**Background**

Small factories and warehouses move parts on light carts that people still push. They want a driverless, tape-guided towing vehicle that draws these carts round a fixed route. A specialist maker will build it and sell it through dealers, who install and service it with ordinary hand tools.

**Goals**

- Tow 500 kg of carts at 50 m/min on level, dry, clean indoor floors. The carts take 320 N to start and about 100 N to keep rolling.
- Follow magnetic floor tape, forwards only, round curves of 0.8 m radius alone or with a cart standing over the vehicle. With a cart drawn behind, whose wheels are 1 m from its bar, the radius is 2.5 m.
- Keep towing across dips 8 mm deep.
- Couple to both kinds of cart below, and release either without an operator.
- Tow for six hours on one charge.
- Slow and stop for obstacles ahead. Stop the full load from full speed within 1 m and, at 5 m/min, within 30 mm of touching anything.
- Let people push away a stopped vehicle, even with a flat battery.

**Constraints**

- Drawn carts have a level cross bar 200 mm long, of 16 to 20 mm diameter, centred 368 mm above the floor. They may be pushed on by hand.
- Carts that stand over the vehicle have a catch for an upright 30 mm pin. It is 250 mm wide, hangs to 415 mm above the floor and has a lead-in ramp. The rest of the cart is at least 500 mm up.
- At most 1,300 mm long, 550 mm wide and 150 kg.
- 24 V supply, to suit the dealers' chargers.
- 150 vehicles a year. Dealers should sell it for about 9,000 dollars, which leaves about 4,500 for parts and labour.
- The maker is a sheet-metal and machine shop. It can't pay for large moulds or press tools, and two people do the final assembly.

The designer's answer:

**A train that pulls its tug sideways**

The carts need 320 N to start, and the vehicle's own drag adds about 25 N. The harder question is where that force acts. On the 2.5 m curve a drawn cart doesn't pull straight back.

The obvious layout is two fixed drive wheels near the middle, steered by their speeds, with swivel castors at the corners. The cart's bar would then sit about 0.67 m behind the drive axle and pull at 38 degrees. That is 320 × sin 38° × 0.67 = 132 N m of turning moment. Two wheels of 187 N each, 290 mm apart, can answer with 2 × 187 × 0.145 = 54 N m, so this layout jack-knifes.

I put two fixed wheels at the rear, 515 mm behind the drive axle, and let the drive unit swivel. The bar is now about 0.16 m behind the fixed wheels and pulls at 28 degrees. Its side force is 150 N, and the drive unit has to hold only 150 × 0.16 / 0.515 = 47 N against it. On the 0.8 m curve the unit turns asin(515/800) = 40 degrees, and its stops stand at 90.

A single steered drive wheel would also work, but it needs a steering motor and puts all the grip on one tyre. Two wheels on a turntable steer by their speed difference. The tape sensor rides ahead of them on the same turntable, 28 mm above the floor.

**Grip before power**

A 160 mm wheel at 100 rpm runs at 50 m/min. A 200 W motor of 0.64 N m through a 30:1 right-angle reducer at 80 per cent efficiency gives 15 N m, or 187 N at the tyre. The pair gives 375 N against the 345 needed, and for a start each can briefly give twice its share.

Rigidly mounted tyres would hang in an 8 mm dip. Each drive module is therefore a 12 mm steel trailing arm, 150 mm from pivot to axle, with ±10 mm of wheel travel. A soft spring sits 260 mm from the pivot and gives 15 N/mm at the tyre. Each tyre carries about 310 N at rest and keeps 310 − 8 × 15 = 190 N in the dip. At a friction of 0.55 the pair still grips 209 N, enough for the 125 N of rolling drag but not for a full start.

The arm also helps: drive torque presses the tyre down by 80/150 of its pull. At full pull the small nose castors lift. Taking 126 kg with its centre 377 mm ahead of the rear wheels, the tyres then carry (1,236 × 377 − 320 × 368) / 515 = 676 N. A start needs a friction of 0.51 at the rear coupling, and 0.54 at the higher pin.

The wheel runs on a C45 axle in two 6205 bearings. The bearing housing reaches 13.5 mm into the hub, which brings the tread's middle within 26 mm of the outer bearing. With 460 N on a bump and 250 N of scrub at the tread, bending in the 25 mm axle is (460 × 26 + 250 × 80) / 1,534 = 21 MPa. The reducer's 20 mm bore and the standard bearing set the diameters.

The unit hangs on a crossed roller bearing, 55 × 120 × 15, which takes thrust and tilt in one row. Its equivalent load is about 2 kN, mostly from the tilt of 375 N × 0.18 m on its 85 mm roller circle, against 29.5 kN static. I choose it for its thinness and for the cable way through its middle.

**Two couplings that let go**

For carts overhead, a 30 mm alloy steel pin rises 40 mm. Driving it up by motor would jam it against a catch that isn't quite in place. Instead a spring lifts the pin, and a worm gear motor with a crank only presses it down. The cart's ramp can then push the pin down and let it snap up behind. Raised, it stands at 447 mm, 32 mm into the catch. Two posts at the deck's rear corners, 346 mm apart, keep the catch between them.

For drawn carts, a sprung hook drops behind the bar while two fixed jaws carry the bar from below. The pull runs level with the hook's pivot and against an undercut tooth, so it doesn't open the hook. A 20 mm bar can swing 48 degrees each way, against the 28 needed. A second, identical motor and crank lifts the hook. I estimate 3.5 N m to release the loaded pin and 4 N m for the hook, against 5 N m rated.

**A body without moulds**

A tube frame under moulded covers would need tools that 150 vehicles can't repay. The body is instead a welded shell of 3 mm S235, cut by laser, folded, rolled and painted. Tabs and jig holes place its sheets for welding.

The base is 10 mm thick at the drive, where it adds weight near the tyres and gives depth for threads and a bearing seat milled after welding. Behind, a 4 mm floor is enough. Making it 10 mm as well would add about 8 kg, mostly on the rear wheels. Round parts are turned, and the guide blocks are milled aluminium. The tyre needs a mould, but a small one.

**Energy, stopping and wires**

Rolling takes 125 N × 0.83 m/s = 104 W at the floor. With losses and electronics I allow 200 W, or 1,200 Wh in six hours. Two 12 V, 70 Ah lithium iron phosphate blocks hold about 1,790 Wh. Lead-acid blocks of that capacity weigh about 23 kg each instead of 9.8, and would take the vehicle to about 152 kg.

Spring-applied brakes sit on the motor shafts. Braking unloads the trailing arms, so at a friction of 0.55 the tyres hold 0.55 × 620 / (1 + 0.55 × 80/150) = 264 N. With 100 N of cart drag, 626 kg stops from 0.83 m/s in 0.60 m. A response of 0.16 s adds 0.13 m.

A safety-rated scanner would take a large share of the 4,500 dollars. I drew a plain obstacle scanner, with a contact edge across the nose, but that saving doesn't hold, as the check below shows. The edge and the stop button act through a safety relay and two contactors, without the processor.

Seven cables pass through the swivel's 28 mm bore. They hang in free bows about 310 mm long, so 90 degrees of steering twists them 290 degrees a metre. They are robot cable made for 360. The battery's cables run along the left wall, and those of the crank motors and their switches along the right.

**Building and reaching it**

The coated body gets its grommets, lights and nose fittings first. The bearing and turntable go in from below, then both drive modules on one pivot shaft, then the castors. The hook and pin units are built and wired on the bench and bolted on. The electrical plate and batteries follow through the top openings, and the hinged control lid comes last. In service the pin unit lifts out upwards, the batteries lift out by their handles, and the whole axle comes down once the tape sensor, four screws, the two nuts under its springs and its plugs are off. This takes only hex keys and spanners. Whether two people can do the final assembly isn't shown: a stand for the work from below, and the hours, have to be worked out.

**Check against the brief**

- *500 kg at 50 m/min:* torque and speed are met. Starting grip is to be tested, since it needs a dry, clean floor. The specification carries the 126 kg to which the pieces add up. If the built vehicle came to only 110 kg, a start would need a friction of 0.61 to 0.66, and I would add ballast.
- *Curves:* met by geometry, at 40 degrees of steering and 28 at the hook. Stability when braking there is to be tested, so curves are taken at 25 m/min.
- *Dips:* met for rolling. A spring post screwed 5 mm up, to a softer setting, would let its tyre droop only 7 mm. A 7 mm steel ring, glued on each post's hexagon, therefore stops it at 1 mm of rise, which leaves 10 − 1 × 150 / 260 = 9.4 mm and so allows for some tyre wear. That setting takes 9 N off each tyre, and in the dip the pair still grips 2 × 0.55 × (190 − 9) = 199 N. Drive torque raises that to 199 / (1 − 0.55 × 80/150) = 282 N, so a full start of 345 N in a dip slips. Posts screwed 5 mm down would add 45 N a tyre and give 366 N, but leave 7 mm of upward travel. That setting must be proved before release.
- *Couplings:* both fit their carts, but the catch passes only 13 mm beside the stop button, whose head ends less than 1 mm below it. Carts must be parked true to the tape. The stop button must move out of the catch's path, where a cart askew could break it or trap a hand. This need is missed. The posts let the catch stray to 173 mm from the middle, which leaves 30 mm of lid for a 40 mm head. Buttons on both side walls would keep the vehicle within 550 mm, but their shelter from knocks and their wiring have to be worked out. Release under load is to be tested.
- *Six hours:* met by calculation, on two thirds of the charge.
- *Stopping:* 0.73 m from full speed and 19 mm from 5 m/min, both to be tested. The 19 mm leaves out the edge's travel before it switches, which must be found and may take 11 mm at most. On straights the scanner slows the train at 2.5 m. The contact edge feels only what stands in its band, 46 to 80 mm above the floor and 443 mm wide, so touching "anything" is missed above it. Contact edges must cover the whole front at the vehicle's full width, except the slot that the scanner looks through, and the isolator and lights must make room. Stopping safely for people ahead is missed too, since the scanner gives no rated protective field. Every vehicle needs a safety-rated scanner, in a larger recess, that acts through the safety relay. Its field must be longer than the 0.73 m stop at full speed and shorten only with safely measured speed, since one long field would halt the vehicle short of stations and in tight curves. The scanner's make, recess and fields, and the edges' shape and fixing, have to be worked out.
- *Pushing away:* a selector releases the brakes, and latching hand levers do it with a flat battery. With the drive unit turned 40 degrees, though, one lever's end lies 210 mm inside a skirt 50 mm above the floor, so the levers need pull cables to the outside. The pushing force is to be tested.
- *Size and mass:* met, at 1,163 × 486 mm, 455 mm high (458 mm with the hook fully lifted) and about 126 kg.
- *24 V supply:* met in voltage, with two 12 V blocks in series. The dealers must be asked whether their chargers suit lithium iron phosphate and start at a socket that the blocking diode keeps dead.
- *Price:* not costed, which has to be done before release. The mould-free body, shared gear motor and bought castors serve it, but the safety-rated scanner strains it.

The model that follows doesn't have these changes yet. Don't release it for building before the scanner, contact edges and stop button are changed, because people could be hurt.

design.py (build123d, millimetres) builds the pieces and their assembly, and ends with product, the parts list, where each made piece names the folder of its shop programs. Its other words: bodies: what moves as one, the first standing still; joins: how the copies of a body hold; joints: a tree, each at 0 in the pose drawn; stops: copies that meet at the end of a range; couples: gears, screws, belts and cables; followers: pushed along until they touch; rolls: how it runs on the floor; springs: their two ends; cables: drawn only; order: each copy with the way it comes from, and how far; show: about six seconds of the product at work; along: threaded on before the wire is fixed; carries: the load of its use; yearly: how many are made in a year; spec: the ratings, loads, sizes and flows of such a product; drives: what moves each axis. Part 1 of 5:

FILE: design.py
"""Tape-guided towing AGV. The nose points to -y, with its tip at y = 0; the vehicle's left is +x."""

import math
from types import SimpleNamespace

from build123d import *


# ---- Body
WIDTH, LENGTH, DECK, SKIRT = 450, 1025, 400, 50
WALL, EDGE_R = 3, 8  # sheet of shell and walls; outer radius of the top edge
HALF = WIDTH / 2
INSIDE = HALF - WALL
CREASE, SLOPE = 282, 10  # the panel falls from the crease to the nose
BOW_R, CORNER_R, BOW_FLAT = 550, 45, 4
ARCH = [(193, SKIRT), (291, 160), (411, 160), (462, SKIRT)]
ARCH_FOOT_R, ARCH_TOP_R = 18, 8
FUNNEL_Y, FUNNEL_X = 955, 115  # the tail's flat middle, from which the ears run back at 45 degrees
EAR_X = FUNNEL_X + LENGTH - FUNNEL_Y
CHIN, CHIN_S = 82, 226  # the nose ends above the bumper; _S is a length along the wall from the tip
RECESS_Z, RECESS_S, RECESS_R = (100, 186), 194, 10
RECESS_Y, RECESS_X, RECESS_WING = 75, 110, (202, 43)
SILL_Y = 124
TAIL_Z = 110
POCKET_W, POCKET_H, POCKET_Z, POCKET_Y, POCKET_T = 66, 93, 266, 38, 2
LIGHT_Z, LIGHT_S, LIGHT_H = 252, (168, 262), 10
LENS_LIP, LENS_T = 2, 3
HIGH_WAY, LOW_WAY = 372, 348  # heights of the cable rings behind the side screws
SIDE_SCREWS = [(y, HIGH_WAY) for y in (274, 421)]
FLUSH_SCREWS = [(y, LOW_WAY) for y in (205, 646, 780, 918)]
BASE_T, BASE_END = 10, 492  # the thick base lays its weight on the drive wheels
FLOOR_T, FLOOR_R, FLOOR_WINDOW, WINDOW_Y = 4, 6, (220, 170), 785
STEP_Y, STEP_SLOPE = 602, 60  # a light floor steps down behind the drive unit's sweep
FIT, TAB_PLAY = 0.8, 0.25  # room of a plate between the walls, and of a tab in its slot
STITCH, STITCH_GAP = 70, 0.05  # the skirts spring over lands of this length on base and floor, and are welded there
ROOF, FLOOR = RECESS_Z[1], 135  # underside of the base, front and rear
BASE_STITCHES, FLOOR_STITCHES = (100, 350, 520, 625), [(535, ROOF), (720, FLOOR), (900, FLOOR)]  # lengths along the wall from the tip; y and z
BASE_TABS, TAIL_TABS, TAB_W = 150, 80, 30  # x of the floor's tabs in base and rear wall
PEG_X, PEG, PEG_HOLE = 180, (9.3, 3.5), 10  # the bulkheads' tabs stand in round holes
JIG_HOLE, TRAY_PINS = 8, 250  # pins through these holes place the tray and the castor pads for welding
BULKHEADS = [(445, ROOF + BASE_T, HIGH_WAY), (578, ROOF + FLOOR_T, LOW_WAY)]  # y, foot, cable way
WAY_X, WAY_D = 196, 30  # cable ways through the bulkheads
RING_EYE = INSIDE - WAY_X  # from a cable ring's foot to its middle
NOSE_WAY, FLOOR_WAY, BASE_WAY_D = (0, 96), (-185, 680), 22  # cable ways through sill and base, and through the floor
CARRIER_Z, CARRIER_S = 47, 190

# ---- Deck
COVER_T, COVER_W, COVER_L, COVER_Y = 3, 370, 263, 766
COVER_SCREWS, BAY = (340, 241), (314, 238)
PLATE_W, PLATE_L, PIN_Y = 296, 116, 513
PLATE_SCREWS, PIN_BAY = (270, 92), (220, 74)
RADIO_Y, RADIO_SCREWS = 371, 52
POST_D, POST_H, POST_X, POST_Y = 70, 53, 208, 990
POST_THREAD = 22

# ---- Control panel, in its own plane: y = 0 at the crease, negative toward the nose
RIM_T, LID_T, LEDGE = EDGE_R, 2, 10
RIM_L = CREASE / math.cos(math.radians(SLOPE))
RIM_BEVEL = RIM_T * math.tan(math.radians(SLOPE))  # its rear edge stands upright, and butts on the shell
LID_X, LID_REAR, LID_FRONT, LID_BOW, LID_R, LID_GAP = 203, -26, -264, 450, 7, 0.6
HINGE_X, HINGE_Y = 138, -25
LID_OPEN = 174.6  # laid right back, the stop button's head rests on the deck
LID_SCREW, LUG = (188, -206), 38
SCREEN, SCREEN_CUT, SCREEN_Y, SCREEN_PROUD = (200, 146), (192, 138), -122, 7
DISPLAY = (154, 86)
SCREEN_DEEP, SCREEN_SCREWS, GASKET_FREE, GASKET_FITTED = 28, (160, 60), 2.2, 1.5
SADDLE_AT, LID_WAY = (120, -52), -18  # the cables run so far under the lid's face
CONTROL_X, UPPER_ROW, LOWER_ROW, BUTTON_HOLE = 158, -80, -152, 22.3
LEGEND_T = 1
GAUGE, GAUGE_CUT, GAUGE_X = (60, 36), (54, 30), -154
HANDLE, HANDLE_SLOT, HANDLE_Y, HANDLE_T, HANDLE_R = (116, 44), (88, 20), -230, 4, 2
HANDLE_SCREWS, CUP_DEEP, CUP_FLANGE = 102, 18, 3

# ---- Nose fittings
BUMPER_Z, BUMPER_H, BUMPER_OUT, BUMPER_ANGLE = 63, 34, 55, 21.5
RAIL_T, RAIL_SCREWS = 10, (-17, -6, 6, 17)  # degrees round the bow
SCANNER, SCANNER_H, SCANNER_Y = 50, 72, 37
SCANNER_LAMP, LAMP_D = (-16, 13), 4  # x and height of its status lamp
SCANNER_SCREWS, SCANNER_WAY = 40, (0, 118)
KNOB_D, ISOLATOR_HOLE, ISOLATOR_SCREWS = 58, 25, 36

# ---- Crossed roller bearing of the drive unit, as sold
SLEW_D, SLEW_OD, SLEW_B, SLEW_PITCH, SLEW_ROLLER = 55, 120, 15, 85, 6  # bore, outside, width, the rollers' circle and diameter
SLEW_N, SLEW_PCI, SLEW_PCO = 8, 65, 105  # holes for M5 in each ring, and their circles: tapped in the inner ring, counterbored in the outer
SLEW_HEAD, SLEW_SINK = 9.5, 5.4

# ---- Drive unit: it swivels about the middle of its axle and follows the tape, and the body trails on two fixed wheels
STEER_LOCK, LOCK_R, LOCK_DOWEL = 90, 120, (10, 20)  # a dowel on this radius meets a screw's head at each lock
SLEW_SEAT, SLEW_WAY = 2, 92  # depth of the bearing's seat in the base, and the hole that clears its inner ring
SLEW_Z = ROOF + SLEW_SEAT - SLEW_B
SWIVEL_FLANGE, SWIVEL_UP, SWIVEL_DOWN, SWIVEL_BORE = (79, 3), 10, (40, 6), 28  # hub between bearing and turntable, with a spigot into each
TABLE_T, TABLE_BAR, TABLE_SPINE, TABLE_EAR = 8, (212, 74), 110, 50
TABLE_TOP = SLEW_Z - SWIVEL_FLANGE[1]
TABLE_Z = TABLE_TOP - TABLE_T

# ---- Running gear. Along the axle, sizes count from the centre line
WHEEL_D, WHEEL_W, TRACK, AXLE_Y = 160, 50, 290, 380
AXLE_Z = WHEEL_D / 2
HUB_D, DISH, TYRE_W, TYRE_R = 110, (56, 94, 12), WHEEL_W - 2, 6  # dish: inner and outer diameter, depth
HUB_RECESS, HUB_SEAT = (76, 16), (44, 4)  # diameter, depth
WASHER_D, WASHER_T, LOCK_T = 36, 4, 2.5
PIVOT_Y, PIVOT_D, TRAVEL = 230, 16, 10
ARM_L = AXLE_Y - PIVOT_Y
SWING = math.degrees(math.asin(TRAVEL / ARM_L))
ARM_X, ARM_T, ARM_BOSS, ARM_EYE, ARM_TAIL = 72, 12, 92, 48, (125, 30)
ARM_SKIM, ARM_FACED = 0.5, [(-47, 47), (-ARM_TAIL[0] - 1, 47)]  # the outer side is milled flat from here to there for the housing, the inner for the gear motor
PILOT_D, BOLT_CIRCLE = 60, 76
SLEEVE_D, SLEEVE_SEAT = 35, 30
BUSH = (16, 22, 16, 28, 3)  # bore, outside, length, flange and its thickness
HANGER_X, HANGER_T, HANGER_W, HANGER_FOOT, HANGER_SEAT, HANGER_SCREWS = 90, 15, 34, (72, 15), 10, 54
SHAFT_THREAD, HANGER_DOWEL = 16, (6, 20)
SHAFT_FLOAT = 1  # the shaft is screwed into the left hanger and floats in the right, so that each hanger finds its own dowel hole
PIVOT_WASHER, END_PLAY = (17, 30, 3), 0.3  # between the arms; play at each flange
SLEEVE_X = (PIVOT_WASHER[2] / 2 + END_PLAY + BUSH[4], HANGER_X - END_PLAY - BUSH[4])
BEARING_ID, BEARING_OD, BEARING_W, BEARING_SPAN = 25, 52, 15, 49  # 6205, on H7 and k6
HOUSING_D, HOUSING_L, FLANGE_D, FLANGE_T, SPIGOT_L, SHOULDER_D = 64, 56, 90, 10, 7, 45
AXLE_IN, STUB_D, STUB_L, LAND_D, AXLE_THREAD = 10, 20, 60, 31, 20
HOUSING_X, REDUCER_X = ARM_X + ARM_T / 2 - ARM_SKIM, ARM_X - ARM_T / 2 + ARM_SKIM
WHEEL_X = (TRACK - WHEEL_W) / 2
AXLE_L = WHEEL_X + WHEEL_W - HUB_SEAT[1] - 1 - AXLE_IN
JOURNAL = HOUSING_X - AXLE_IN  # where the inner bearing begins on the axle
SPACER_D, SPACER_L = 32, WHEEL_X + HUB_RECESS[1] - HOUSING_X - BEARING_SPAN
WHEEL_KEY, STUB_KEY = (8, 7, 25, 4, 140), (6, 6, 32, 3.5, 28)  # DIN 6885: width, height, length, depth in the axle, place
KEYWAY_DEEP = 3.3
RIM_GROOVES, RIM_GROOVE, RIM_KNURL = (8, 18), (3, 2), (29, 46)  # they key the tyre to the hub; groove: width, depth
REDUCER, REDUCER_W, REDUCER_NECK, RATIO = 80, 62, 58, 30
MOTOR, MOTOR_L, MOTOR_PILOT, MOTOR_SCREWS, MOTOR_FLANGE = 60, 90, 50, 70, 8  # 60 mm motor frame
MOTOR_X = REDUCER_X - REDUCER_W / 2
MOTOR_Y = AXLE_Y + REDUCER_NECK
ENCODER_L, ENCODER_DISC, ENCODER_HUB, ENCODER_SCREW = 14, 30, 14, 4
SPRING_X, SPRING_Y, SEAT_D, SEAT_T, SEAT_SPIGOT, SEAT_HOLE = 100, 490, 60, 10, (23, 4), 17
SPRING_D, SPRING_WIRE, SPRING_COILS, SPRING_FREE, SPRING_L = 30, 3, 8, 78, 56  # 15 N/mm at the tyre
SPRING_TOP = AXLE_Z + SEAT_T / 2 + SPRING_L
PAD_D, PAD_T, PAD_GAP = 22, 8, 18.1
ROD_D, ROD_STUD, ROD_TIP, ROD_HEX = 12, 27, 14, (30, 7)  # screwed 5 down by its hexagon, the post adds 45 N to the tyre's load; 1 up takes 9 N off
ROD_SHOULDER = SPRING_L - SEAT_SPIGOT[1] - PAD_GAP - PAD_T
ROD_END = SPRING_L + SEAT_T + PAD_GAP + PAD_T
POST_STOP = TABLE_Z - 6 - SPRING_TOP - ROD_HEX[1] - 1  # a ring of this length under the post's nut lets the post rise by 1 only, so that the tyre still droops 9.4
CASTOR_X, CASTOR_Y, CASTOR_PAD = 160, 895, (110, 95)  # the fixed rear wheels stand close to the hook, and take its side load
NOSE_CASTOR_AT, STOOL, STOOL_TABS = (158, 90), (86, 68), (96, 116)  # the nose castors hang on stools under the sill

# ---- Tow pin
PIN_D, PIN_STROKE, RING_D, RING_T, RING_SCREWS = 30, 40, 72, 4, 54  # the cart's catch hangs between the posts, down to 415 above the floor
RING_SPIGOT = 40
PIN_TOP = DECK + COVER_T + RING_T
SLIDE_Z, SLIDE_T, SLIDE_W, PIN_SEAT, PIN_TAIL = 306, 8, 60, 18, 108
BLOCK_X, BLOCK_W, BLOCK_T, BLOCK_SCREWS, GUIDE_OD = (-32, 46), 64, 30, 48, 34
FOOT_Z, FOOT_T, CHEEK_T, BLOCK_THREAD = 230, 15, 3, 12
BLOCK_DOWEL, BLOCK_DOWELS = (4, 12), 24  # two in each block line the bushes up
DOWEL_HOLE, DOWEL_SLOT = BLOCK_DOWEL[0] + 0.03, (BLOCK_DOWEL[0] + 1, BLOCK_DOWEL[0] + 0.05)  # the motor cheek slips over each pair by a reamed hole and a slot that points at it
LIFT_D, LIFT_WIRE, LIFT_COILS, LIFT_FREE = 22, 1.6, 12, 132  # pin spring
LIFT_L = SLIDE_Z - SLIDE_T - FOOT_Z - FOOT_T - BUSH[4]
BUFFER_D, BUFFER_BORE = 40, PIN_D - 1  # a rubber sleeve on the pin ends its stroke under the guide block
BUFFER_L = DECK - BLOCK_T - SLIDE_Z - PIN_STROKE
OVERRUN = 4  # the roller rises so far clear of the slide plate, so that a pin that snaps up doesn't strike it
THROW, CRANK_W, CRANK_T, CRANK_OUT, ROLLER_D, ROLLER_W = (PIN_STROKE + OVERRUN) / 2, 20, 10, 5, 16, 10
CRANK_PIN = 3  # through crank and shaft
PIN_CRANK_Z = SLIDE_Z + ROLLER_D / 2 + THROW

# ---- Tow hook; outlines are y, z from its pivot
HOOK_Y, HOOK_Z, HOOK_W, HOOK_TOP, HOOK_FLANK, HOOK_TIP = 996, 368, 70, 34, 14, 112
HOOK_RAMP = [(70, -16), (HOOK_TIP, 22)]
HOOK_HEEL, HEEL_RELIEF = 60, (3, 55)  # the cap's heel is rolled so many degrees round the pivot, so that no gap opens or closes there
HOOD_END, HOOD_LOW, HOOD_CHEEK, HOOD_GAP = -21, -20, (6, 12, 24.5), 1.5  # the heel turns under a fixed hood; its cheeks: reach, lower and upper edge
THROAT_Y, THROAT_Z, TOOTH_Y = (23, 70), (-10, 12), 65  # a cross bar of 20 swings 48 degrees each way in it; the tooth is undercut
HOOK_LIFT, HOOK_PIN_D, LEVER_T, LEVER_TAIL, LEVER_BELLY = 33, 12, 12, (-108, -36, -20), -19
HOOK_LUG_X, HOOK_LUG_T, HOOK_BUSH = 7.5, 8, (12, 14, 6, 20, 1)
LUG_BOSS, LUG_FOOT, LUG_TAB = (-27, 12, 14), (-76, -14), (-50, -32)  # the boss's front, rear and top; heights of foot and tab
CLEVIS_T, CLEVIS_W, CLEVIS_Z, CLEVIS_BOLTS = 6, 124, (13, -74, -110), (100, 64)  # the plate's shoulder, and the heights between which it tapers
HOOK_WALL = FUNNEL_Y - HOOK_Y
HOOK_CRANK, HOOK_OPEN = (918, 339), 27  # the crank lifts the hook so far
HOOK_MOTOR_X, HOOK_SWITCH_X, HOOK_SENSOR, SENSING = 24, -12, THROW + 6, 1.2
ANGLE_Z, ANGLE_H, ANGLE_X, ANGLE_Y, ANGLE_SCREW = 338, (-54, 44), 106, 892, 68  # brackets inside the rear wall
ANCHOR_EYE, ANCHOR_THREAD, ANCHOR_Y, ANCHOR_Z = 8, 6, 16, -100  # studs for the closing spring, on lever and plate
CLOSER_D, CLOSER_WIRE, CLOSER_COILS, CLOSER_FREE = 11, 1.4, 30, 60  # 1.5 N/mm: 1 N m on the shut hook
CLOSER_ENDS = [(HOOK_WALL + CLEVIS_T + ANCHOR_EYE, ANCHOR_Z), (ANCHOR_Y, LEVER_BELLY - ANCHOR_EYE)]
CLOSER_L = math.dist(*CLOSER_ENDS)

# ---- Electrics
BATTERY, POLE_Y, POLE_H, TRAY_T, TRAY_H = (138, 228, 210), 85, 8, 2, 25
BATTERY_X, BATTERY_Z, BATTERY_GRIP = 70, FLOOR + FLOOR_T + TRAY_T, (116, 34, 18)
BATTERY_TOP = BATTERY_Z + BATTERY[2]
TIE_X, TIE_L, BAR_Y, BAR_W, BAR_T = 147, 240, 720, 36, 5
FUSE_SCREWS, FUSE_FOOT, FUSE_PITCH = 56, 4, 68
FUSES = {name: (k - 1.5) * FUSE_PITCH for k, name in enumerate(("diode", "charge", "main", "release"))}
DRIVER, DRIVER_X, DRIVER_Y, DRIVER_SCREWS, DRIVER_FOOT, DRIVER_PLUGS = (118, 76, 34), 99, 68, 106, 3, 14  # in the nose, under the lid
MOUNT, MOUNT_Y, MOUNT_T, MOUNT_SCREWS, MOUNT_LIFT, MOUNT_STUD = (356, 140), 176, 2, (340, 122), 10, 8  # electrical plate
MOUNT_Z = ROOF + BASE_T + MOUNT_LIFT
DIN_X, DIN_L, DIN_SCREWS, DIN_H = 75, 226, 180, 7.5  # TS 35 rail
DIN_UNITS = {  # width, length, height, terminals in each shoulder; packed in this order between two end clamps
    "relay": (45, 99, 90, 6), "converter": (32, 90, 55, 3), "logic": (12, 80, 60, 2), "crank": (12, 80, 60, 2),
    "brake": (12, 80, 60, 2), "K2": (36, 85, 62, 4), "K1": (36, 85, 62, 4), "zero": (24, 70, 44, 3),
}
DIN_WIDTHS = [w for w, *_ in DIN_UNITS.values()]
END_CLAMP = (8, 56, 40)
BOARD, BOARD_X, BOARD_T, BOARD_SCREWS, BOARD_LIFT = (130, 100), -104, 1.6, (120, 90), 10
SOCKET_Y, SWITCH_SOCKET_X, POWER_SOCKET_X = 44, -59, 51
SOCKETS = {  # place, JST series and ways: no two are alike, so a plug fits its own socket only
    "right light": (-49, -SOCKET_Y, "PH", 2), "reader": (-37, -SOCKET_Y, "PH", 6), "scanner": (-19, -SOCKET_Y, "PH", 8), "drivers": (-2.5, -SOCKET_Y, "XH", 3),
    "left light": (9, -SOCKET_Y, "XH", 2), "relay": (23, -SOCKET_Y, "XH", 5), "supply": (44, -SOCKET_Y, "XH", 8),
    "speaker": (-48, SOCKET_Y, "PH", 3), "buttons": (-35, SOCKET_Y, "PH", 4), "screen": (-17, SOCKET_Y, "XH", 6), "radio": (4, SOCKET_Y, "PH", 7),
    "guide": (23, SOCKET_Y, "XH", 4), "centre switch": (39, SOCKET_Y, "PH", 5),
    "pin switches": (SWITCH_SOCKET_X, -16, "XH", 7), "hook switches": (SWITCH_SOCKET_X, 14, "XH", 9),
    "pin motor": (POWER_SOCKET_X, 30, "VH", 2), "motor supply": (POWER_SOCKET_X, 10, "VH", 4), "hook motor": (POWER_SOCKET_X, -12, "VH", 3),
}
PLUG_PITCH = {"PH": 2, "XH": 2.5, "VH": 3.96}
CONNECTOR, CONNECTOR_PLUG, CONNECTOR_LUG = (44, 20), (16, 16), (17, 10, 3.5)  # length and width of socket and plug; the lug's reach, width and thickness
PIN_CONNECTOR, HOOK_CONNECTOR = (274, 3), (82, 310)  # its screw on the switch cheek; x and z of those on the hook's brackets
BRACKET_W, BRACKET_LEG, BRACKET_SCREWS = 110, 36, 80
GUIDE_Y, GUIDE_H, GUIDE_LEG = 199, 116, 73  # web, height and upper leg of the guide sensor's bracket, on the turntable
READER_Y, READER_H = 656, 51  # the same of the card reader's, under the floor
SPEAKER_AT, AERIAL_AT = (-160, 282), (350, 325)  # the aerial stands outside the left wall
CHARGE_AT, RELEASE_AT = (-60, 190), (60, 190)  # on the rear wall, well under the drawbar
CHARGE_D, CHARGE_DEEP, CHARGE_SCREWS = 26, 36, 44

# ---- Fasteners
CLEAR = {3: 3.4, 4: 4.5, 5: 5.5, 6: 6.6, 8: 9, 10: 11}
COARSE = {3: 0.5, 4: 0.7, 5: 0.8, 6: 1, 8: 1.25, 10: 1.5, 12: 1.75}
CAP_HEAD = {3: (5.5, 2.5), 4: (7, 3), 5: (8.5, 4), 6: (10, 5), 8: (13, 6), 10: (16, 8)}  # diameter, key
BUTTON_HEAD = {3: (5.7, 2), 4: (7.6, 2.5), 5: (9.5, 3), 6: (10.5, 4), 8: (14, 5)}
LOCK_NUT = {3: (5.5, 2.4, 1.6), 5: (8, 4.7, 1.5), 6: (10, 5.2, 1.8), 8: (13, 6.8, 2.4)}  # across flats, height, collar
CLINCH = {4: (5.4, 7.9, 2), 6: (8.7, 11, 4)}  # hole, body, height
SINK = 2.24  # countersink for ISO 10642, times the thread

# ---- Fixed castor, as sold
FIXED_D, FIXED_W, FIXED_H = 100, 32, 125  # wheel diameter and width, height to the plate's top
FIXED_PLATE, FIXED_T, FIXED_HOLES, FIXED_HOLE = (100, 85), 2.5, (80, 60), 9
FIXED_HUB, FIXED_AXLE, FIXED_RIM = 40, 10, 74  # room between the legs, axle bolt, inside of the tread

# ---- Swivel castor, as sold
# Wheel diameter and width, height to the plate's top, the plate and its holes, trail, hub length, axle bolt, fork sheet, swivel bearing and its height
NOSE_CASTOR = SimpleNamespace(d=50, w=20, h=70, plate=(60, 60, 2), holes=(48, 48), hole=6.2, trail=23, hub=23, axle=6, t=2, race=40, race_h=8)

# ---- Brake, as sold
BRAKE_OD = 46  # coil body's diameter
BRAKE_L = 25  # length from the mounting face
BRAKE_PCD = 40  # circle of the three mounting screws
BRAKE_HOLE = 3.2  # hole for a mounting screw
BRAKE_SLEEVE = 5  # diameter of the spacer sleeves round the screws
BRAKE_FLANGE = 0  # thickness of the steel flange on z = 0; 0 if the disc rubs on the machine's own face
BRAKE_DISC = 4  # friction disc's thickness
BRAKE_PLATE = 2.5  # armature plate's thickness
BRAKE_GAP = 0.1  # air gap when braked
BRAKE_BORE = 6  # hub's bore, H7
BRAKE_KEY = 2  # keyway's width
BRAKE_KH = 1  # keyway's depth in the hub
BRAKE_HUB = 10.5  # hub's outer diameter
BRAKE_HL = 8  # hub's length
BRAKE_WIRE = 1.3  # lead's outer diameter
BRAKE_PLUG = (14, 8, 8)  # on the leads of coil and monitoring switch
BRAKE_YOKE, BRAKE_REACH = 19, 85  # the hand release's place along the brake, and its length from the axis

# ---- Worm gear motor, as sold
WORM_BOX_L = 58  # gearbox length
WORM_BOX_W = 40  # gearbox width
WORM_BOX_H = 38  # gearbox height
WORM_END = 18  # from the shaft to the gearbox's far end
WORM_MOTOR = 36  # motor diameter
WORM_MOTOR_L = 57  # motor length
WORM_SHAFT = 8  # output shaft's diameter
WORM_OUT = 15  # shaft beyond the mounting face
WORM_FLAT = 7  # shaft across its flat
WORM_FLAT_L = 12  # length of the flat
WORM_BACK = 0  # shaft beyond the other side (0 = one shaft end)
WORM_BOSS = 13  # diameter of the bush round the shaft
WORM_BOSS_H = 1  # height of that bush
WORM_HX = 48  # fixing holes, along the gearbox
WORM_HY = 30  # fixing holes, across
WORM_SCREW = 4  # fixing thread, metric coarse
WORM_DEEP = 6  # depth of the thread

# ---- Torque hinge, as sold
HINGE_L = 50  # length along the pin
HINGE_W = 50  # width, open flat
HINGE_T = 6  # leaf thickness
HINGE_K = 13  # barrel diameter
HINGE_PIN = 6  # pin diameter
HINGE_HAND = 1  # 1 left: the fixed leaf at the left, seen from the front with the longer barrel at the bottom; -1 right
HINGE_SPLIT = 31.0  # length of the fixed leaf's barrel
HINGE_PX = 30  # screw pitch across the pin
HINGE_PY = 30  # screw pitch along the pin
HINGE_HOLE = 5.3  # screw hole
HINGE_SINK = 10.6  # countersink diameter

# ---- Stop button, as sold
STOP_D = 22  # threaded body in the hole
STOP_COLLAR = 29.5  # collar diameter
STOP_COLLAR_H = 11  # collar height
STOP_HEAD = 40  # mushroom head diameter
STOP_HEAD_H = 19  # head height
STOP_RISE = 39  # head's top above the panel, without a key
STOP_TRAVEL = 5  # travel to the latch
STOP_KEY_D = 0  # lock barrel in the head, 0 for twist release
STOP_PANEL = 2  # panel thickness that it is drawn for
STOP_MAX_PANEL = 5  # thickest panel
STOP_NUT = 29  # fixing ring diameter
STOP_NUT_H = 6  # fixing ring height
STOP_DEEP = 47  # depth behind the panel's front, without solder tabs
STOP_BLOCK_W = 10  # width of one contact block
STOP_BLOCK_L = 38  # length of the contact blocks
STOP_BLOCKS = 2  # contact blocks side by side
STOP_SCREW = 5.5  # head of a terminal screw, turned from behind (0: solder tabs)
STOP_TERM_W = 0  # solder tab's width (0: screw terminals)
STOP_TERM_T = 0  # solder tab's thickness
STOP_TERM_L = 0  # solder tab's length

# ---- Start button, as sold
PUSH_BEZEL = 29.5  # bezel diameter
PUSH_BEZEL_H = 11  # bezel height
PUSH_THREAD = 22  # barrel thread, major diameter
PUSH_BUTTON = 22.5  # button diameter
PUSH_RAISE = 0  # button's top above the bezel
PUSH_TRAVEL = 4  # button travel
PUSH_PANEL = 2  # panel thickness for which the nut is drawn
PUSH_BLOCKS = [-10]  # x of each contact block's middle
PUSH_BLOCK_L = 40  # contact block length, along y
PUSH_DEPTH = 52  # depth behind the panel's front

# ---- Halt button, as sold
HALT_BEZEL = 29.5  # bezel diameter
HALT_BEZEL_H = 11  # bezel height
HALT_THREAD = 22  # barrel thread, major diameter
HALT_BUTTON = 22.5  # button diameter
HALT_RAISE = 6  # button's top above the bezel
HALT_TRAVEL = 4  # button travel
HALT_PANEL = 2  # panel thickness for which the nut is drawn
HALT_BLOCKS = [-10, 10]  # x of each contact block's middle
HALT_BLOCK_L = 40  # contact block length, along y
HALT_DEPTH = 52  # depth behind the panel's front

# ---- Brake release selector, as sold
RELEASE_REACH = 14  # handle's length from the axis to its pointer end
RELEASE_BEZEL = 30  # bezel diameter
RELEASE_RIM = 9  # bezel height above the panel
RELEASE_FACE = 23  # diameter of the turning part in the bezel
RELEASE_TALL = 25  # highest point above the panel
RELEASE_DRAWN = 45
RELEASE_PANEL = 2  # panel thickness that the nut is drawn for
RELEASE_SCREWS = (20, 30)  # terminal screws of the two contact blocks
RELEASE_DEPTH = 45  # depth behind the panel's front, without wires

# ---- Bore circlip, as sold
BORE_CLIP_T = 2  # ring thickness
BORE_CLIP_LUG = 6.7  # height of the lugs, across the ring
BORE_CLIP_B = 4.7  # ring's width opposite the gap
BORE_CLIP_HOLE = 2.5  # plier holes
BORE_CLIP_GROOVE = 55  # groove diameter
BORE_CLIP_GAP = 7.6  # gap between the lugs, fitted

# ---- Shaft circlip, as sold
SHAFT_CLIP_T = 1  # ring thickness
SHAFT_CLIP_LUG = 3.3  # height of the lugs, across the ring
SHAFT_CLIP_B = 1.8  # ring's width opposite the gap
SHAFT_CLIP_HOLE = 1.7  # plier holes
SHAFT_CLIP_WIDE = 3.4  # width of a lug, along the ring
SHAFT_CLIP_GROOVE = 11.5  # groove diameter
SHAFT_CLIP_GAP = 3.3  # gap between the lugs, fitted

# ---- Loudspeaker, as sold
SPEAKER_W = 52  # frame's width, both ways
SPEAKER_DEEP = 32  # depth behind the flange
SPEAKER_CUT = 48  # cut-out
SPEAKER_PITCH = 42  # between the screw holes, both ways
SPEAKER_HOLE = 3.4  # screw hole
SPEAKER_TRAY = 18  # basket depth
SPEAKER_MAG = 40  # magnet diameter
SPEAKER_MAG_T = 8  # magnet thickness
SPEAKER_MAG_ID = 20  # magnet's hole
SPEAKER_PLATE = 3  # thickness of each steel plate at the magnet


# ---- Helpers
UP, DOWN, LEFT, RIGHT, BACK, AHEAD = (0, 0, 1), (0, 0, -1), (1, 0, 0), (-1, 0, 0), (0, 1, 0), (0, -1, 0)
ON = (Align.CENTER, Align.CENTER, Align.MIN)
UNDER = (Align.CENTER, Align.CENTER, Align.MAX)
SIDES = (1, -1)


def sin(degrees):
    return math.sin(math.radians(degrees))


def cos(degrees):
    return math.cos(math.radians(degrees))


def at(point, z=UP, x=None):
    return Plane(origin=point, z_dir=z, x_dir=x).location


def grid(size, centre=(0, 0)):
    return [(centre[0] + i * size[0] / 2, centre[1] + j * size[1] / 2) for i in SIDES for j in SIDES]


def square_on(circle):
    return grid((circle * sin(45), circle * sin(45)))


def round_of(circle, count, centre=(0, 0)):
    return [(centre[0] + circle / 2 * cos(360 * k / count), centre[1] + circle / 2 * sin(360 * k / count)) for k in range(count)]


BOW_ANGLE = math.degrees(math.asin((HALF - CORNER_R) / math.hypot(BOW_R - CORNER_R, BOW_FLAT)) - math.atan2(BOW_FLAT, BOW_R - CORNER_R))
BOW_S = BOW_R * math.radians(BOW_ANGLE)
CORNER_S = (BOW_S + BOW_FLAT, BOW_S + BOW_FLAT + CORNER_R * math.radians(90 - BOW_ANGLE))
CORNER_Y = BOW_R - (BOW_R - CORNER_R) * cos(BOW_ANGLE) + BOW_FLAT * sin(BOW_ANGLE)
LIGHT_SLOTS = [(LIGHT_S[0], BOW_S - 1), (CORNER_S[0] + 1, LIGHT_S[1])]  # a web behind the lens keeps the blank whole for rolling
PANEL = Pos(0, CREASE, DECK) * Rot(SLOPE, 0, 0) * Pos(0, -RIM_BEVEL, 0)


def nose_point(s, depth=0):
    """The point of the nose's plan at s from the tip, so deep under the outer face."""
    run, side = abs(s), math.copysign(1, s)
    if run <= CORNER_S[0]:
        turn, flat = math.degrees(min(run, BOW_S) / BOW_R), max(run - BOW_S, 0)
        return side * ((BOW_R - depth) * sin(turn) + flat * cos(turn)), BOW_R - (BOW_R - depth) * cos(turn) + flat * sin(turn)
    turn, flat = BOW_ANGLE + math.degrees((min(run, CORNER_S[1]) - CORNER_S[0]) / CORNER_R), max(run - CORNER_S[1], 0)
    return side * (HALF - CORNER_R + (CORNER_R - depth) * sin(turn)), CORNER_Y - (CORNER_R - depth) * cos(turn) + flat


def nose_line(start, end, depth):
    marks = [start, *sorted(m for s in (BOW_S, *CORNER_S) for m in (s, -s) if start < m < end), end]
    edges = []
    for a, b in zip(marks, marks[1:]):
        ends, middle = (nose_point(a, depth), nose_point(b, depth)), abs(a + b) / 2
        curved = middle < BOW_S or CORNER_S[0] < middle < CORNER_S[1]
        edges.append(Edge.make_three_point_arc(ends[0], nose_point((a + b) / 2, depth), ends[1]) if curved else Edge.make_line(*ends))
    return edges


def nose_plan(depth, to_y):
    """All of the plan ahead of to_y, so far inside the outer face."""
    s = CORNER_S[1] + to_y - CORNER_Y
    return Face(Wire([*nose_line(-s, s, depth), Edge.make_line(nose_point(s, depth), nose_point(-s, depth))]))


def nose_patch(start, end, low, high, outer=-1, inner=WALL + 1, corner=0):
    """A solid that follows the nose between two lengths, two heights and two depths; its ends are square to the wall."""
    ends = [Edge.make_line(nose_point(s, outer), nose_point(s, inner)) for s in (start, end)]
    with BuildPart() as patch:
        extrude(Pos(0, 0, low) * Face(Wire([*nose_line(start, end, outer), *ends, *nose_line(start, end, inner)])), high - low, dir=UP)
        if corner:
            fillet(patch.edges().filter_by(lambda e: any(math.dist(tuple(e.center())[:2], tuple(end.center())[:2]) < 0.01 for end in ends)), corner)
    return patch.part


def strip(points, thick, radius):
    """Section of a bent sheet: the points run along one face, the metal lies to their left, and radius is the inside one."""
    points = [Vector(*p) for p in points]
    lefts = [Vector(a.Y - b.Y, b.X - a.X).normalized() for a, b in zip(points, points[1:])]
    mitres = [lefts[0], *((a + b) / (1 + a.dot(b)) for a, b in zip(lefts, lefts[1:])), lefts[-1]]
    other = [p + m * thick for p, m in zip(points, mitres)]
    with BuildSketch() as section:
        with BuildLine():
            Polyline(*points, *other[::-1], close=True)
        make_face()
        for k, (a, b) in enumerate(zip(lefts, lefts[1:]), 1):
            outside, inside = (points[k], other[k]) if a.cross(b).Z > 0 else (other[k], points[k])
            fillet(section.vertices().sort_by_distance(inside)[0], radius)
            fillet(section.vertices().sort_by_distance(outside)[0], radius + thick)
    return section.sketch


def outline(points):
    """A closed outline of (x, y) or (x, y, corner radius)."""
    with BuildSketch() as sketch:
        with BuildLine():
            Polyline(*[p[:2] for p in points], close=True)
        make_face()
        for p in points:
            if len(p) > 2:
                fillet(sketch.vertices().sort_by_distance(p[:2])[0], p[2])
    return sketch.sketch


def chamfered(profile):
    """A turned profile of (diameter, z) or (diameter, z, chamfer), with each chamfer as two points."""
    points = []
    for before, (d, z, *size), after in zip([profile[-1], *profile], profile, [*profile[1:], profile[0]]):
        for near in (before, after) if size else ():
            share = size[0] / math.hypot((near[0] - d) / 2, near[1] - z)
            points.append((d + (near[0] - d) * share, z + (near[1] - z) * share))
        points += [] if size else [(d, z)]
    return points


def half_section(profile):
    return Plane.XZ * outline([(d / 2, z) for d, z in chamfered(profile)])


def turned(profile):
    with BuildPart() as piece:
        revolve(half_section(profile), Axis.Z)
    return piece.part


def tapped(d, depth):
    """What tap drill and tap take out of a blind hole that runs from z = 0 down."""
    core, drilled = d - COARSE[d], depth + 3 * COARSE[d]
    return turned([(0, 0), (d, 0), (d, -depth), (core, -depth), (core, -drilled), (0, -drilled - 0.18 * core)])


def pan(w, l, high, t):
    """A shallow box, folded on four sides, of these inside sizes; its floor's underside is z = 0 and its corners are open."""
    with BuildPart() as box:
        for plane, span, flange in ((Plane.XZ, w, l), (Plane.YZ, l, w)):
            reach = span / 2 + t
            extrude(plane * strip([(-reach, high), (-reach, 0), (reach, 0), (reach, high)], t, t), flange / 2 - t - 0.5, both=True)
    return box.part


def arch():
    front, crown, crown_end, rear = ARCH
    return Plane.YZ * outline([(front[0] - 30, SKIRT), (*front, ARCH_FOOT_R), (*crown, ARCH_TOP_R), (*crown_end, ARCH_TOP_R), (*rear, ARCH_FOOT_R), (rear[0] + 30, SKIRT), (rear[0] + 30, 0), (front[0] - 30, 0)])


def wall_places(screws, inset=0):
    """Places on both side walls, z pointing out."""
    return [at((side * (HALF - inset), y, z), (side, 0, 0), UP) for side in SIDES for y, z in screws]


def panel_outline(half, rear, front, bow, front_r=0, rear_r=0):
    with BuildSketch() as sketch:
        with Locations((0, front + bow)):
            Circle(bow)
        with Locations((0, rear)):
            Rectangle(2 * half, rear - front + 10, align=(Align.CENTER, Align.MAX), mode=Mode.INTERSECT)
        if front_r:
            fillet(sketch.vertices().group_by(Axis.Y)[0], front_r)
        if rear_r:
            fillet(sketch.vertices().group_by(Axis.Y)[-1], rear_r)
    return sketch.sketch


def bow_place(angle, depth, z):
    """A place on the bow, z pointing inward."""
    return at(((BOW_R - depth) * sin(angle), BOW_R - (BOW_R - depth) * cos(angle), z), (-sin(angle), cos(angle), 0))


# ---- Places of hole patterns that two pieces share
COVER_HOLES, PLATE_HOLES = grid(COVER_SCREWS, (0, COVER_Y)), grid(PLATE_SCREWS, (0, PIN_Y))
RADIO_HOLES = [(side * RADIO_SCREWS / 2, RADIO_Y) for side in SIDES]
SWIVEL_AT = (0, AXLE_Y)
SLEW_HOLES, TABLE_HOLES = (round_of(circle, SLEW_N, SWIVEL_AT) for circle in (SLEW_PCO, SLEW_PCI))
LOCK_AT = (0, AXLE_Y - LOCK_R)  # the dowel when the unit runs straight, under the centre switch
LOCK_TURN = STEER_LOCK + 2 * math.degrees(math.asin((LOCK_DOWEL[0] + CAP_HEAD[10][0]) / 4 / LOCK_R))
LOCK_HOLES = [(side * LOCK_R * sin(LOCK_TURN), AXLE_Y - LOCK_R * cos(LOCK_TURN)) for side in SIDES]
HANGER_HOLES = grid((2 * HANGER_X + HANGER_T, HANGER_SCREWS), (0, PIVOT_Y))
HANGER_PINS = [(side * (HANGER_X + HANGER_T / 2), PIVOT_Y) for side in SIDES]
SPRINGS = [(side * SPRING_X, SPRING_Y) for side in SIDES]
DRIVER_HOLES = [(side * DRIVER_X + end * DRIVER_SCREWS / 2, DRIVER_Y) for side in SIDES for end in SIDES]
MOUNT_HOLES = grid(MOUNT_SCREWS, (0, MOUNT_Y))
SPEAKER_HOLES = grid((SPEAKER_PITCH, SPEAKER_PITCH), SPEAKER_AT)
TIE_HOLES = [(side * TIE_X, BAR_Y) for side in SIDES]
BRACKET_EDGE = 12  # from a leg's end to its holes
GUIDE_HOLES, READER_HOLES = ([(side * BRACKET_SCREWS / 2, y - BRACKET_EDGE) for side in SIDES] for y in (GUIDE_Y + GUIDE_LEG, READER_Y + BRACKET_LEG))
BASE_THREADS = [(MOUNT_HOLES + DRIVER_HOLES, 5), (SPEAKER_HOLES, 3), (LOCK_HOLES, 10)]
TABLE_THREADS = [(GUIDE_HOLES, 4), (HANGER_HOLES, 8), (SPRINGS, ROD_D)]
TABLE_REAMED = [(HANGER_PINS, HANGER_DOWEL[0]), ([LOCK_AT], LOCK_DOWEL[0])]
BASE_PEGS, FLOOR_PEGS = ([(side * PEG_X, y - WALL / 2) for side in SIDES] for y, *_ in BULKHEADS)
TRAY_HOLES = [(side * TRAY_PINS / 2, 0) for side in SIDES]
STOOLS = [(side * NOSE_CASTOR_AT[0], NOSE_CASTOR_AT[1]) for side in SIDES]
CLEVIS_HOLES = grid(CLEVIS_BOLTS, (0, ANGLE_Z))
ANGLE_HOLES = [(side * ANGLE_SCREW, ANGLE_Z) for side in SIDES]
CONNECTOR_HOLES = [(side * HOOK_CONNECTOR[0] + CONNECTOR_LUG[0], HOOK_CONNECTOR[1]) for side in SIDES]
SCANNER_HOLES = [(side * SCANNER_SCREWS / 2, SCANNER_Y) for side in SIDES]
CHARGE_HOLES = [(CHARGE_AT[0] + side * CHARGE_SCREWS / 2, CHARGE_AT[1]) for side in SIDES]
FIXED_HINGE_HOLES, LID_HINGE_HOLES = ([(side * HINGE_X + k * HINGE_PY / 2, HINGE_Y + leaf * HINGE_PX / 2) for side in SIDES for k in SIDES] for leaf in SIDES)
LID_HOLES = [(side * LID_SCREW[0], LID_SCREW[1]) for side in SIDES]
HANDLE_HOLES = [(side * HANDLE_SCREWS / 2, 0) for side in SIDES]
BUTTONS = {"stop": (CONTROL_X, LOWER_ROW), "start": (-CONTROL_X, LOWER_ROW), "halt": (CONTROL_X, UPPER_ROW)}
WORM_HOLES = grid((WORM_HX, WORM_HY), (WORM_END - WORM_BOX_L / 2, 0))  # along the gearbox and across it
BLOCK_HOLE_Z = (DECK - BLOCK_T / 2, FOOT_Z + FOOT_T / 2)
CHEEK_DOWELS = [(z, side * BLOCK_DOWELS / 2) for z in BLOCK_HOLE_Z for side in SIDES]
CHEEK_HOLES, CHEEK_SLOTS = CHEEK_DOWELS[::2], CHEEK_DOWELS[1::2]
SWITCH_Z = (SLIDE_Z - SLIDE_T / 2, SLIDE_Z - SLIDE_T / 2 + PIN_STROKE)


def on_hook(y, z, lift=0):
    """Where a point of the hook lies in the vehicle when it is lifted so far."""
    return HOOK_Y + y * cos(lift) - z * sin(lift), HOOK_Z + y * sin(lift) + z * cos(lift)


HOOK_SWITCHES = [on_hook(LEVER_TAIL[0] + 16, LEVER_TAIL[2] - 4), on_hook(LEVER_TAIL[0] + 16, LEVER_TAIL[1] + 4, HOOK_OPEN)]  # they see the lever's tail, shut and open
SLOT_LOW = LEVER_TAIL[1] / cos(HOOK_LIFT) + HOOK_WALL * sin(HOOK_LIFT) / cos(HOOK_LIFT)


# ---- The welded body; its sheets are drawn where they stand in the vehicle
def make_shell():
    with BuildPart() as shell:
        extrude(Plane.XZ.offset(-CREASE) * strip([(HALF, SKIRT), (HALF, DECK), (-HALF, DECK), (-HALF, SKIRT)], WALL, EDGE_R - WALL), LENGTH - CREASE, dir=BACK)
        extrude(arch(), WIDTH, both=True, mode=Mode.SUBTRACT)
        with BuildSketch(Plane.XY.offset(DECK)):
            add(outline([(-INSIDE + 10, LENGTH + 10), (-INSIDE + 10, LENGTH), (-EAR_X, LENGTH, 2 * WALL), (-FUNNEL_X, FUNNEL_Y, WALL), (FUNNEL_X, FUNNEL_Y, WALL), (EAR_X, LENGTH, 2 * WALL), (INSIDE - 10, LENGTH), (INSIDE - 10, LENGTH + 10)]))
            with Locations((0, COVER_Y)):
                RectangleRounded(*BAY, 5)
            with Locations((0, PIN_Y)):
                RectangleRounded(*PIN_BAY, 5)
            for places, d in ((COVER_HOLES, CLINCH[4][0]), (PLATE_HOLES, CLINCH[6][0]), (RADIO_HOLES, CLEAR[4]), ([(side * POST_X, POST_Y) for side in SIDES], CLEAR[10])):
                with Locations(*places):
                    Circle(d / 2)
        extrude(amount=-WALL, mode=Mode.SUBTRACT)
        with Locations(*wall_places(SIDE_SCREWS[1:])):
            Hole(CLEAR[4] / 2, WALL)
        with Locations(*wall_places(FLUSH_SCREWS[1:])):
            CounterSinkHole(CLEAR[3] / 2, 3 * SINK / 2, WALL, 90)
        with Locations(at((HALF, *AERIAL_AT), LEFT)):
            Hole(12.5 / 2, WALL)
    return shell.part


def make_nose_wall():
    with BuildPart() as nose:
        extrude(Pos(0, 0, SKIRT) * nose_plan(0, CREASE), DECK - SKIRT, dir=UP)
        split(bisect_by=Plane(PANEL).offset(-RIM_T), keep=Keep.BOTTOM)
    skin = Shell(nose.faces().filter_by(lambda f: abs(f.normal_at().Z) < 0.01 and f.center().Y < CREASE - 1))
    with BuildPart() as wall:
        add(Solid.thicken(skin, -WALL))
        extrude(arch(), WIDTH, both=True, mode=Mode.SUBTRACT)
        add(nose_patch(-CHIN_S, CHIN_S, 0, CHIN, corner=2), mode=Mode.SUBTRACT)
        add(nose_patch(-RECESS_S, RECESS_S, *RECESS_Z, corner=RECESS_R), mode=Mode.SUBTRACT)
        add(nose_patch(-POCKET_W / 2, POCKET_W / 2, POCKET_Z - POCKET_H / 2, POCKET_Z + POCKET_H / 2, corner=2), mode=Mode.SUBTRACT)
        for slot in [sorted(side * s for s in slot) for side in SIDES for slot in LIGHT_SLOTS]:
            add(nose_patch(*slot, LIGHT_Z - LIGHT_H / 2, LIGHT_Z + LIGHT_H / 2, corner=4), mode=Mode.SUBTRACT)
        with Locations(*wall_places(SIDE_SCREWS[:1])):
            Hole(CLEAR[4] / 2, WALL)
        with Locations(*wall_places(FLUSH_SCREWS[:1])):
            CounterSinkHole(CLEAR[3] / 2, 3 * SINK / 2, WALL, 90)
    return wall.part


def rim_outline():
    return panel_outline(HALF, RIM_BEVEL + 1, -RIM_L, BOW_R * cos(SLOPE), CORNER_R)


def rebate_outline():
    return panel_outline(LID_X + LID_GAP, LID_REAR + LID_GAP, LID_FRONT - LID_GAP, LID_BOW + LID_GAP, LID_R + LID_GAP, LID_R + LID_GAP)


def rim_opening():  # its front corners are left as lugs for the lid's screws
    with BuildSketch() as opening:
        add(panel_outline(LID_X - LEDGE, LID_REAR - LEDGE / 2, LID_FRONT + LEDGE, LID_BOW - LEDGE))
        chamfer(opening.vertices().group_by(Axis.Y)[0], LUG)
        fillet(opening.vertices(), 5)
    return opening.sketch


def make_nose_rim():
    with BuildPart() as rim:
        extrude(rim_outline(), -RIM_T)
        fillet(rim.edges().group_by(Axis.Z)[-1].filter_by(lambda e: e.center().Y < -1), EDGE_R - 0.05)
        split(bisect_by=Plane((0, RIM_BEVEL, 0), LEFT, (0, cos(SLOPE), -sin(SLOPE))), keep=Keep.BOTTOM)
        extrude(rebate_outline(), -LID_T, mode=Mode.SUBTRACT)
        extrude(rim_opening(), -RIM_T, mode=Mode.SUBTRACT)
        with Locations(*FIXED_HINGE_HOLES):
            Hole(5 / 2)
        with Locations(*LID_HOLES):
            Hole(4 / 2)
    return rim.part

def make_rear_wall():
    with BuildPart() as wall:
        extrude(Pos(0, 0, TAIL_Z) * strip([(INSIDE, LENGTH), (EAR_X, LENGTH), (FUNNEL_X, FUNNEL_Y), (-FUNNEL_X, FUNNEL_Y), (-EAR_X, LENGTH), (-INSIDE, LENGTH)], WALL, WALL), DECK - WALL - TAIL_Z, dir=UP)
        chamfer(wall.edges().group_by(Axis.Z)[-1].filter_by(Axis.Y), EDGE_R - WALL)
        with BuildSketch(Plane.XZ.offset(-FUNNEL_Y)):
            with Locations((0, HOOK_Z + SLOT_LOW - 6)):
                RectangleRounded(LEVER_T + 4, LEVER_TAIL[2] - SLOT_LOW + 8, 2, align=(Align.CENTER, Align.MIN))
            with Locations(*[(side * TAIL_TABS, FLOOR + FLOOR_T / 2) for side in SIDES]):
                Rectangle(TAB_W + TAB_PLAY, FLOOR_T + TAB_PLAY)
            with Locations(RELEASE_AT):  # key notch of the 22 mm standard
                Rectangle(3.4, 13, align=(Align.CENTER, Align.MIN))
            for places, d in ((CLEVIS_HOLES, CLEAR[6]), (ANGLE_HOLES, CLEAR[4]), ([RELEASE_AT], BUTTON_HOLE), ([CHARGE_AT], CHARGE_D + 0.5), (CHARGE_HOLES, CLINCH[4][0])):
                with Locations(*places):
                    Circle(d / 2)
        extrude(amount=WALL, mode=Mode.SUBTRACT)
    return wall.part


def base_blank():
    with BuildPart() as base:
        extrude(Pos(0, 0, ROOF) * nose_plan(WALL + FIT, BASE_END), BASE_T, dir=UP)
        add([nose_patch(side * s - STITCH / 2, side * s + STITCH / 2, ROOF, ROOF + BASE_T, WALL + STITCH_GAP, 2 * WALL) for side in SIDES for s in BASE_STITCHES])
        with BuildSketch(Plane.XY.offset(ROOF)):
            with Locations(*[(side * BASE_TABS, BASE_END) for side in SIDES]):
                Rectangle(TAB_W + TAB_PLAY, 2 * BASE_T + TAB_PLAY)
            for places, d in (([NOSE_WAY], BASE_WAY_D), ([SPEAKER_AT], SPEAKER_CUT), (BASE_PEGS, PEG_HOLE), ([SWIVEL_AT], SLEW_WAY)):
                with Locations(*places):
                    Circle(d / 2)
        extrude(amount=BASE_T, mode=Mode.SUBTRACT)
    return base.part


def make_base_plate():
    with BuildPart() as base:
        add(base_blank())
        with Locations((*SWIVEL_AT, ROOF)):  # the bearing's seat, milled after welding
            Cylinder(SLEW_OD / 2, SLEW_SEAT, align=ON, mode=Mode.SUBTRACT)
        for places, d in (*BASE_THREADS, (SLEW_HOLES, 5), ([LOCK_AT], 8)):
            with Locations(*places):
                Hole(d / 2)
    return base.part


def make_floor_plate():
    rear, foot = FUNNEL_Y - WALL, STEP_Y + (ROOF - FLOOR) * cos(STEP_SLOPE) / sin(STEP_SLOPE)
    with BuildPart() as floor:
        extrude(Plane.YZ * strip([(BASE_END, ROOF), (STEP_Y, ROOF), (foot, FLOOR), (rear, FLOOR)], FLOOR_T, FLOOR_R), INSIDE - FIT, both=True)
        with Locations(*[(0, y, z) for y, z in FLOOR_STITCHES]):
            Box(2 * (INSIDE - STITCH_GAP), STITCH, FLOOR_T, align=ON)
        for x, y, z, reach in ((BASE_TABS, BASE_END, ROOF, BASE_T), (TAIL_TABS, rear, FLOOR, WALL)):
            with Locations(*[(side * x, y, z) for side in SIDES]):
                Box(TAB_W, 2 * reach, FLOOR_T, align=ON)
        with BuildSketch(Plane.XY.offset(FLOOR)):
            with Locations((0, WINDOW_Y)):
                RectangleRounded(*FLOOR_WINDOW, 20)
            pins = [*((x, COVER_Y) for x, _ in TRAY_HOLES), *(p for side in SIDES for p in grid(FIXED_HOLES[::-1], (side * CASTOR_X, CASTOR_Y))[::3])]
            for places, d in ((pins, JIG_HOLE), (FLOOR_PEGS, PEG_HOLE), (TIE_HOLES, CLINCH[6][0]), (READER_HOLES, 4), ([FLOOR_WAY], BASE_WAY_D)):
                with Locations(*places):
                    Circle(d / 2)
        extrude(amount=ROOF + FLOOR_T - FLOOR, mode=Mode.SUBTRACT)
    return floor.part


def bulkhead(foot, way):
    high = DECK - WALL - foot
    with BuildPart() as plate:
        with BuildSketch() as sketch:
            Rectangle(2 * (INSIDE - FIT), high, align=(Align.CENTER, Align.MIN))
            chamfer(sketch.vertices(), EDGE_R)
            with Locations(*[(side * PEG_X, 0) for side in SIDES]):
                Rectangle(*PEG, align=(Align.CENTER, Align.MAX))
            with Locations(*[(side * WAY_X, way - foot) for side in SIDES]):
                Circle(WAY_D / 2, mode=Mode.SUBTRACT)
            with Locations(*[(side * 85, high / 2) for side in SIDES]):
                RectangleRounded(120, high - 90, 25, mode=Mode.SUBTRACT)
        extrude(amount=WALL)
    return plate.part


def make_front_bulkhead():
    return bulkhead(*BULKHEADS[0][1:])


def make_rear_bulkhead():
    return bulkhead(*BULKHEADS[1][1:])


def make_recess_wall():
    x, y = RECESS_WING
    with BuildPart() as wall:
        extrude(Pos(0, 0, RECESS_Z[0]) * strip([(-x, y), (-RECESS_X, RECESS_Y), (RECESS_X, RECESS_Y), (x, y)], WALL, WALL), RECESS_Z[1] - RECESS_Z[0], dir=UP)
        with Locations(at((SCANNER_WAY[0], RECESS_Y, SCANNER_WAY[1]), AHEAD)):
            Hole(BASE_WAY_D / 2)
    return wall.part


def make_sill():
    with BuildPart() as sill:
        extrude(nose_plan(WALL + 0.2, SILL_Y), WALL, dir=UP)
        for places, d in ((SCANNER_HOLES, CLEAR[3]), ([NOSE_WAY], BASE_WAY_D)):
            with Locations(*places):
                Hole(d / 2)
        with Locations(*[(x + leg * (STOOL[0] - WALL) / 2, sum(STOOL_TABS) / 2) for x, _ in STOOLS for leg in SIDES]):
            Box(WALL + TAB_PLAY, STOOL_TABS[1] - STOOL_TABS[0] + TAB_PLAY, WALL, align=ON, mode=Mode.SUBTRACT)
    return sill.part


def make_castor_stool():
    half, high = STOOL[0] / 2, RECESS_Z[0] - WALL - NOSE_CASTOR.h
    with BuildPart() as stool:
        extrude(Plane.XZ * strip([(-half, high), (-half, 0), (half, 0), (half, high)], WALL, WALL), STOOL[1] / 2, both=True)
        with Locations(*[(leg * (half - WALL / 2), sum(STOOL_TABS) / 2 - NOSE_CASTOR_AT[1], high) for leg in SIDES]):
            Box(WALL, STOOL_TABS[1] - STOOL_TABS[0], WALL, align=ON)
        with GridLocations(*NOSE_CASTOR.holes, 2, 2):
            Hole(CLINCH[6][0] / 2)
    return stool.part


def make_bumper_carrier():
    with BuildPart() as carrier:
        add(nose_patch(-CARRIER_S, CARRIER_S, CARRIER_Z, RECESS_Z[0] - WALL, WALL, 2 * WALL))
        with Locations(*[bow_place(a, 2 * WALL, BUMPER_Z) for a in RAIL_SCREWS]):
            Hole(CLEAR[6] / 2, 2 * WALL)
    return carrier.part


def make_pocket():
    with BuildPart() as pocket:
        add(at((0, POCKET_Y + POCKET_T, POCKET_Z), AHEAD, LEFT) * pan(POCKET_W, POCKET_H, POCKET_Y, POCKET_T))
        extrude(nose_plan(WALL + 0.2, SILL_Y), DECK, dir=UP, mode=Mode.INTERSECT)
        with BuildSketch(Plane.XZ.offset(-POCKET_Y)):
            with Locations((0, POCKET_Z)):
                Circle(ISOLATOR_HOLE / 2)
                with GridLocations(ISOLATOR_SCREWS, ISOLATOR_SCREWS, 2, 2):
                    Circle(CLEAR[4] / 2)
        extrude(amount=-POCKET_T, mode=Mode.SUBTRACT)
    return pocket.part


def make_battery_tray():
    with BuildPart() as tray:
        add(pan(2 * BATTERY_X + BATTERY[0] + 2 * TRAY_T, BATTERY[1] + 2 * TRAY_T, TRAY_H, TRAY_T))
        with Locations(*TRAY_HOLES, *[(x, y - COVER_Y) for x, y in READER_HOLES]):  # for the jig's pins, and over the tips of the reader's screws
            Hole(JIG_HOLE / 2)
    return tray.part


def make_castor_pad():
    with BuildPart() as pad:
        with BuildSketch():
            RectangleRounded(*CASTOR_PAD, 8)
        extrude(amount=FLOOR - FIXED_H)
        with GridLocations(*FIXED_HOLES, 2, 2):
            Hole(8 / 2)
    return pad.part


# ---- Covers, posts and lights
def make_battery_cover():
    with BuildPart() as cover:
        with BuildSketch():
            RectangleRounded(COVER_W, COVER_L, 4)
        extrude(amount=-COVER_T)
        with GridLocations(*COVER_SCREWS, 2, 2):
            CounterSinkHole(CLEAR[4] / 2, 4 * SINK / 2, counter_sink_angle=90)
    return cover.part


def make_pin_plate():
    with BuildPart() as plate:
        with BuildSketch():
            RectangleRounded(PLATE_W, PLATE_L, 4)
        extrude(amount=COVER_T)
        for places, d in ((grid(PLATE_SCREWS), CLEAR[6]), (square_on(RING_SCREWS), CLEAR[4]), ([(0, 0)], RING_SPIGOT + 0.3)):
            with Locations(*places):
                Hole(d / 2)
    return plate.part


POST = [(0, 0), (POST_D - 9, 0), (POST_D - 9, 3), (POST_D, 3, 1.5), (POST_D, POST_H, 3), (18, POST_H), (18, POST_H + 2, 1), (0, POST_H + 2)]


def make_post():
    with BuildPart() as post:
        revolve(half_section(POST), Axis.Z)
        add(Rot(180, 0, 0) * tapped(10, POST_THREAD), mode=Mode.SUBTRACT)
    return post.part


def make_light_lens():  # opal acrylic, bent hot to the corner
    return nose_patch(LIGHT_S[0] - LENS_LIP, LIGHT_S[1] + LENS_LIP, -LIGHT_H / 2 - LENS_LIP, LIGHT_H / 2 + LENS_LIP, -LENS_T, 0, 6)


# ---- Lid
def make_lid():
    with BuildPart() as lid:
        with BuildSketch():
            add(panel_outline(LID_X, LID_REAR, LID_FRONT, LID_BOW, LID_R, LID_R))
            with Locations((0, SCREEN_Y)):
                RectangleRounded(*SCREEN_CUT, 1, mode=Mode.SUBTRACT)
            with Locations((GAUGE_X, UPPER_ROW)):
                RectangleRounded(*GAUGE_CUT, 1, mode=Mode.SUBTRACT)
            with Locations((0, HANDLE_Y)):
                SlotOverall(*HANDLE_SLOT, mode=Mode.SUBTRACT)
                with Locations(*HANDLE_HOLES):
                    Circle(CLEAR[3] / 2, mode=Mode.SUBTRACT)
            with Locations(BUTTONS["start"], BUTTONS["halt"]):  # key notch of the 22 mm standard
                Rectangle(3.4, 13, align=(Align.CENTER, Align.MIN), mode=Mode.SUBTRACT)
            for places, d in ((BUTTONS.values(), BUTTON_HOLE), (LID_HINGE_HOLES, CLEAR[5]), (LID_HOLES, CLEAR[4])):
                with Locations(*places):
                    Circle(d / 2, mode=Mode.SUBTRACT)
        extrude(amount=-LID_T)
    return lid.part


def make_handle_ring():
    with BuildPart() as ring:
        with BuildSketch():
            SlotOverall(*HANDLE)
            SlotOverall(*HANDLE_SLOT, mode=Mode.SUBTRACT)
        extrude(amount=-HANDLE_T)
        fillet(ring.edges().group_by(Axis.Z)[-1], HANDLE_R)
        with Locations(*HANDLE_HOLES):
            CounterSinkHole(CLEAR[3] / 2, 3 * SINK / 2, counter_sink_angle=90)
    return ring.part


def make_handle_cup():
    length, width = HANDLE_SLOT
    with BuildPart() as cup:
        with BuildSketch():
            SlotOverall(HANDLE[0] - 2, width + 12)
        extrude(amount=-CUP_FLANGE)
        with BuildSketch():
            RectangleRounded(length + 4, width + 12, 15)
        extrude(amount=-CUP_DEEP - 2)
        with BuildSketch():  # wider than the slot, so that fingertips catch under the lid
            RectangleRounded(length, width + 8, 13)
        extrude(amount=-CUP_DEEP, mode=Mode.SUBTRACT)
        with Locations(*HANDLE_HOLES):
            Hole(CLEAR[3] / 2)
    return cup.part
